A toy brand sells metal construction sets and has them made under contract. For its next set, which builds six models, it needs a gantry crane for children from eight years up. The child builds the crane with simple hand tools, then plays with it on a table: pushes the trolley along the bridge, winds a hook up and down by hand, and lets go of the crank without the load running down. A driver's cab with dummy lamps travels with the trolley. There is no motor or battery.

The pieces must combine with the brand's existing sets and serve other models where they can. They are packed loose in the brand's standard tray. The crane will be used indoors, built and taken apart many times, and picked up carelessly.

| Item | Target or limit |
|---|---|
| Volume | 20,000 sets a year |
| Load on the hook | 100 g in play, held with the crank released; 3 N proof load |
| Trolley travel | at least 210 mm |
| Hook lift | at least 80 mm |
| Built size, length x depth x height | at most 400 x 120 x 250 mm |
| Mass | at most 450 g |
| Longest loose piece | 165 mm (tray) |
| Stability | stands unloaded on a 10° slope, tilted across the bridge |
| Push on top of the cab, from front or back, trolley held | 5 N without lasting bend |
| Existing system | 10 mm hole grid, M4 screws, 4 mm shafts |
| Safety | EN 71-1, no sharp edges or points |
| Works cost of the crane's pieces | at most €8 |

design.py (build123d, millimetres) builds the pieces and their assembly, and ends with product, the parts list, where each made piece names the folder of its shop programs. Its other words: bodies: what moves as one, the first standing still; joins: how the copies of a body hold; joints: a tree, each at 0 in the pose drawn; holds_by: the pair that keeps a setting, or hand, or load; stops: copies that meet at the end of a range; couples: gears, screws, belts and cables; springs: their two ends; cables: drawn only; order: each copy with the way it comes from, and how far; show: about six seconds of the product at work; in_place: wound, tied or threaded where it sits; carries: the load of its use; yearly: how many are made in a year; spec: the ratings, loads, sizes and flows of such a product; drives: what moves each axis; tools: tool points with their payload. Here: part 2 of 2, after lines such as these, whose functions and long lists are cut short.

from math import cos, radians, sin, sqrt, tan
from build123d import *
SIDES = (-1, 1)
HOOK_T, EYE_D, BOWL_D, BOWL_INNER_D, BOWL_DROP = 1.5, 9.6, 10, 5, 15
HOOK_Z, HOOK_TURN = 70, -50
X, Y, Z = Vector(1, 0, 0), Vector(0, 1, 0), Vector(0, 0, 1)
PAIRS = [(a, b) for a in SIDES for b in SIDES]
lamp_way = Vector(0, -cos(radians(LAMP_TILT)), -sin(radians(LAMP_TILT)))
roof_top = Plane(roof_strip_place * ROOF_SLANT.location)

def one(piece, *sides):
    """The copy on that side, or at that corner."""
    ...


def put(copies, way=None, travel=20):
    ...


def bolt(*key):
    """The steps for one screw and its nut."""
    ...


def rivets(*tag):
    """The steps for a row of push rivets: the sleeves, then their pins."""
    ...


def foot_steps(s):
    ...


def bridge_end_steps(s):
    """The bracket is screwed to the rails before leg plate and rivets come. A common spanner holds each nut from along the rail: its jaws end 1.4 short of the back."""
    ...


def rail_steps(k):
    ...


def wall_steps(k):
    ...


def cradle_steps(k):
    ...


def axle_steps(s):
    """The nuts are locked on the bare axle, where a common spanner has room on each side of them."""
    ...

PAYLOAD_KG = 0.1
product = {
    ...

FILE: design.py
    "order": [
        {"group": "left foot", "steps": foot_steps(-1)},
        {"group": "right foot", "steps": foot_steps(1)},
        {"group": "front rail", "steps": rail_steps(-1)},
        {"group": "rear rail", "steps": rail_steps(1)},
        {"group": "rear wall", "steps": wall_steps(1)},
        {"group": "left axle", "steps": axle_steps(-1)},
        {"group": "right axle", "steps": axle_steps(1)},
        {"group": "crank", "steps": [put("Crank arm-1"), put("Crank hub-1", Y), put("Crank handle-1", -Y)]},
        {"group": "winch", "steps": [put("Winch shaft-1"), put("Winch drum-1", Y, 45), put("Pulley-1", -Y, 30), put("Retaining ring-5", -Y, 30),
                                     {"put": ["Cord winding-1"], "in_place": "wound"}, put("Brake spring-1", Y), put("Washer-1", Y)]},
        {"group": "trolley", "steps": [
            *wall_steps(-1), put("Short channel-1", Y), *cradle_steps(-1), put("@left axle", -Y, 60), put("@right axle", -Y, 60),
            *[put([one(piece, s, k) for s in SIDES], Y, 55) for piece, k in (("Track wheel", -1), ("Retaining ring", -1), ("Retaining ring", 1), ("Track wheel", 1))],
            put("@winch", Y, 70), put("@rear wall", Y), *cradle_steps(1), put("Retaining ring-6", Y, 8), put("Clip-1", Z, 8), put("@crank", -Y), put("Set screw-1", Z, 8)]},
        {"group": "bridge", "steps": [put("@trolley"), put("@front rail", X, 200), put("@rear rail", X, 200), *bridge_end_steps(-1), *bridge_end_steps(1)]},
        {"group": "roof", "steps": [put("Roof strip-1"), put("Roof plate-1", -roof_top.z_dir), *bolt("roof", -1)]},
        {"group": "cab frame", "steps": [
            put("U bracket-3"), *[step for s in SIDES for step in (put(one("Cab side", s), s * X), *bolt("cab side", s, -1))],
            put("U bracket-4", Y), *bolt("cab side", -1, 1), *bolt("cab side", 1, 1),
            put("U bracket-5", -Y, 30), *bolt("lamp bar", -1), *bolt("lamp bar", 1), put(["Reflector-1", "Reflector-2"], lamp_way), *rivets("lamp")]},
        # The roof is screwed on while a spanner can reach its nut from the side; the frame then comes in under it
        {"group": "cab", "steps": [
            put("Cab post-1"), put("Tie strip-1", -Z), *bolt("post"), put(["Set collar-1", "Set collar-2"], -Z), *bolt("collar", -1), *bolt("collar", 1),
            put("Short channel-2", -Y), *bolt("cab back", 1), put("@roof", Z), *bolt("roof", 1),
            {"put": ["@cab frame"], "path": [list(-4 * Y), list(-4 * Z), list(-12 * Y), list(-40 * Y - 40 * Z)]}, *bolt("cab back", -1)]},
        put("@left foot", Z), put("@right foot", Z), put("@bridge", Z, 40), *[step for corner in PAIRS for step in bolt("lap", *corner)],
        # The axles are turned by their heads into the cab's collars, each a little in turn, until their tips lock on the upright screws
        {"put": ["@cab"], "path": [list(4 * Y), list(40 * Z)]},
        put("Hook-1", -Y), {"put": ["Cord knot-1"], "in_place": "tied"},
    ],
    "show": [
        {"move": {"travel": -100}, "seconds": 1.2},
        {"move": {"winch": 540}, "seconds": 1.2},
        {"move": {"winch": -450}, "seconds": 1.8},
        {"move": {"travel": 100}, "seconds": 2},
        {"move": {"winch": 540}, "seconds": 1.8},
    ],
    "drives": [],  # every axis is worked by hand
    "tools": [{"on": "Hook-1", "at": [0, 0, HOOK_Z - BOWL_DROP - BOWL_INNER_D / 2], "payload_kg": PAYLOAD_KG}],
    "carries": [{"on": ["Hook-1"], "newtons": 10 * PAYLOAD_KG}],
    "spec": {"grams": 380, "loads": [{"on": "Hook-1", "newtons": 3, "way": list(-Z)}]},
}
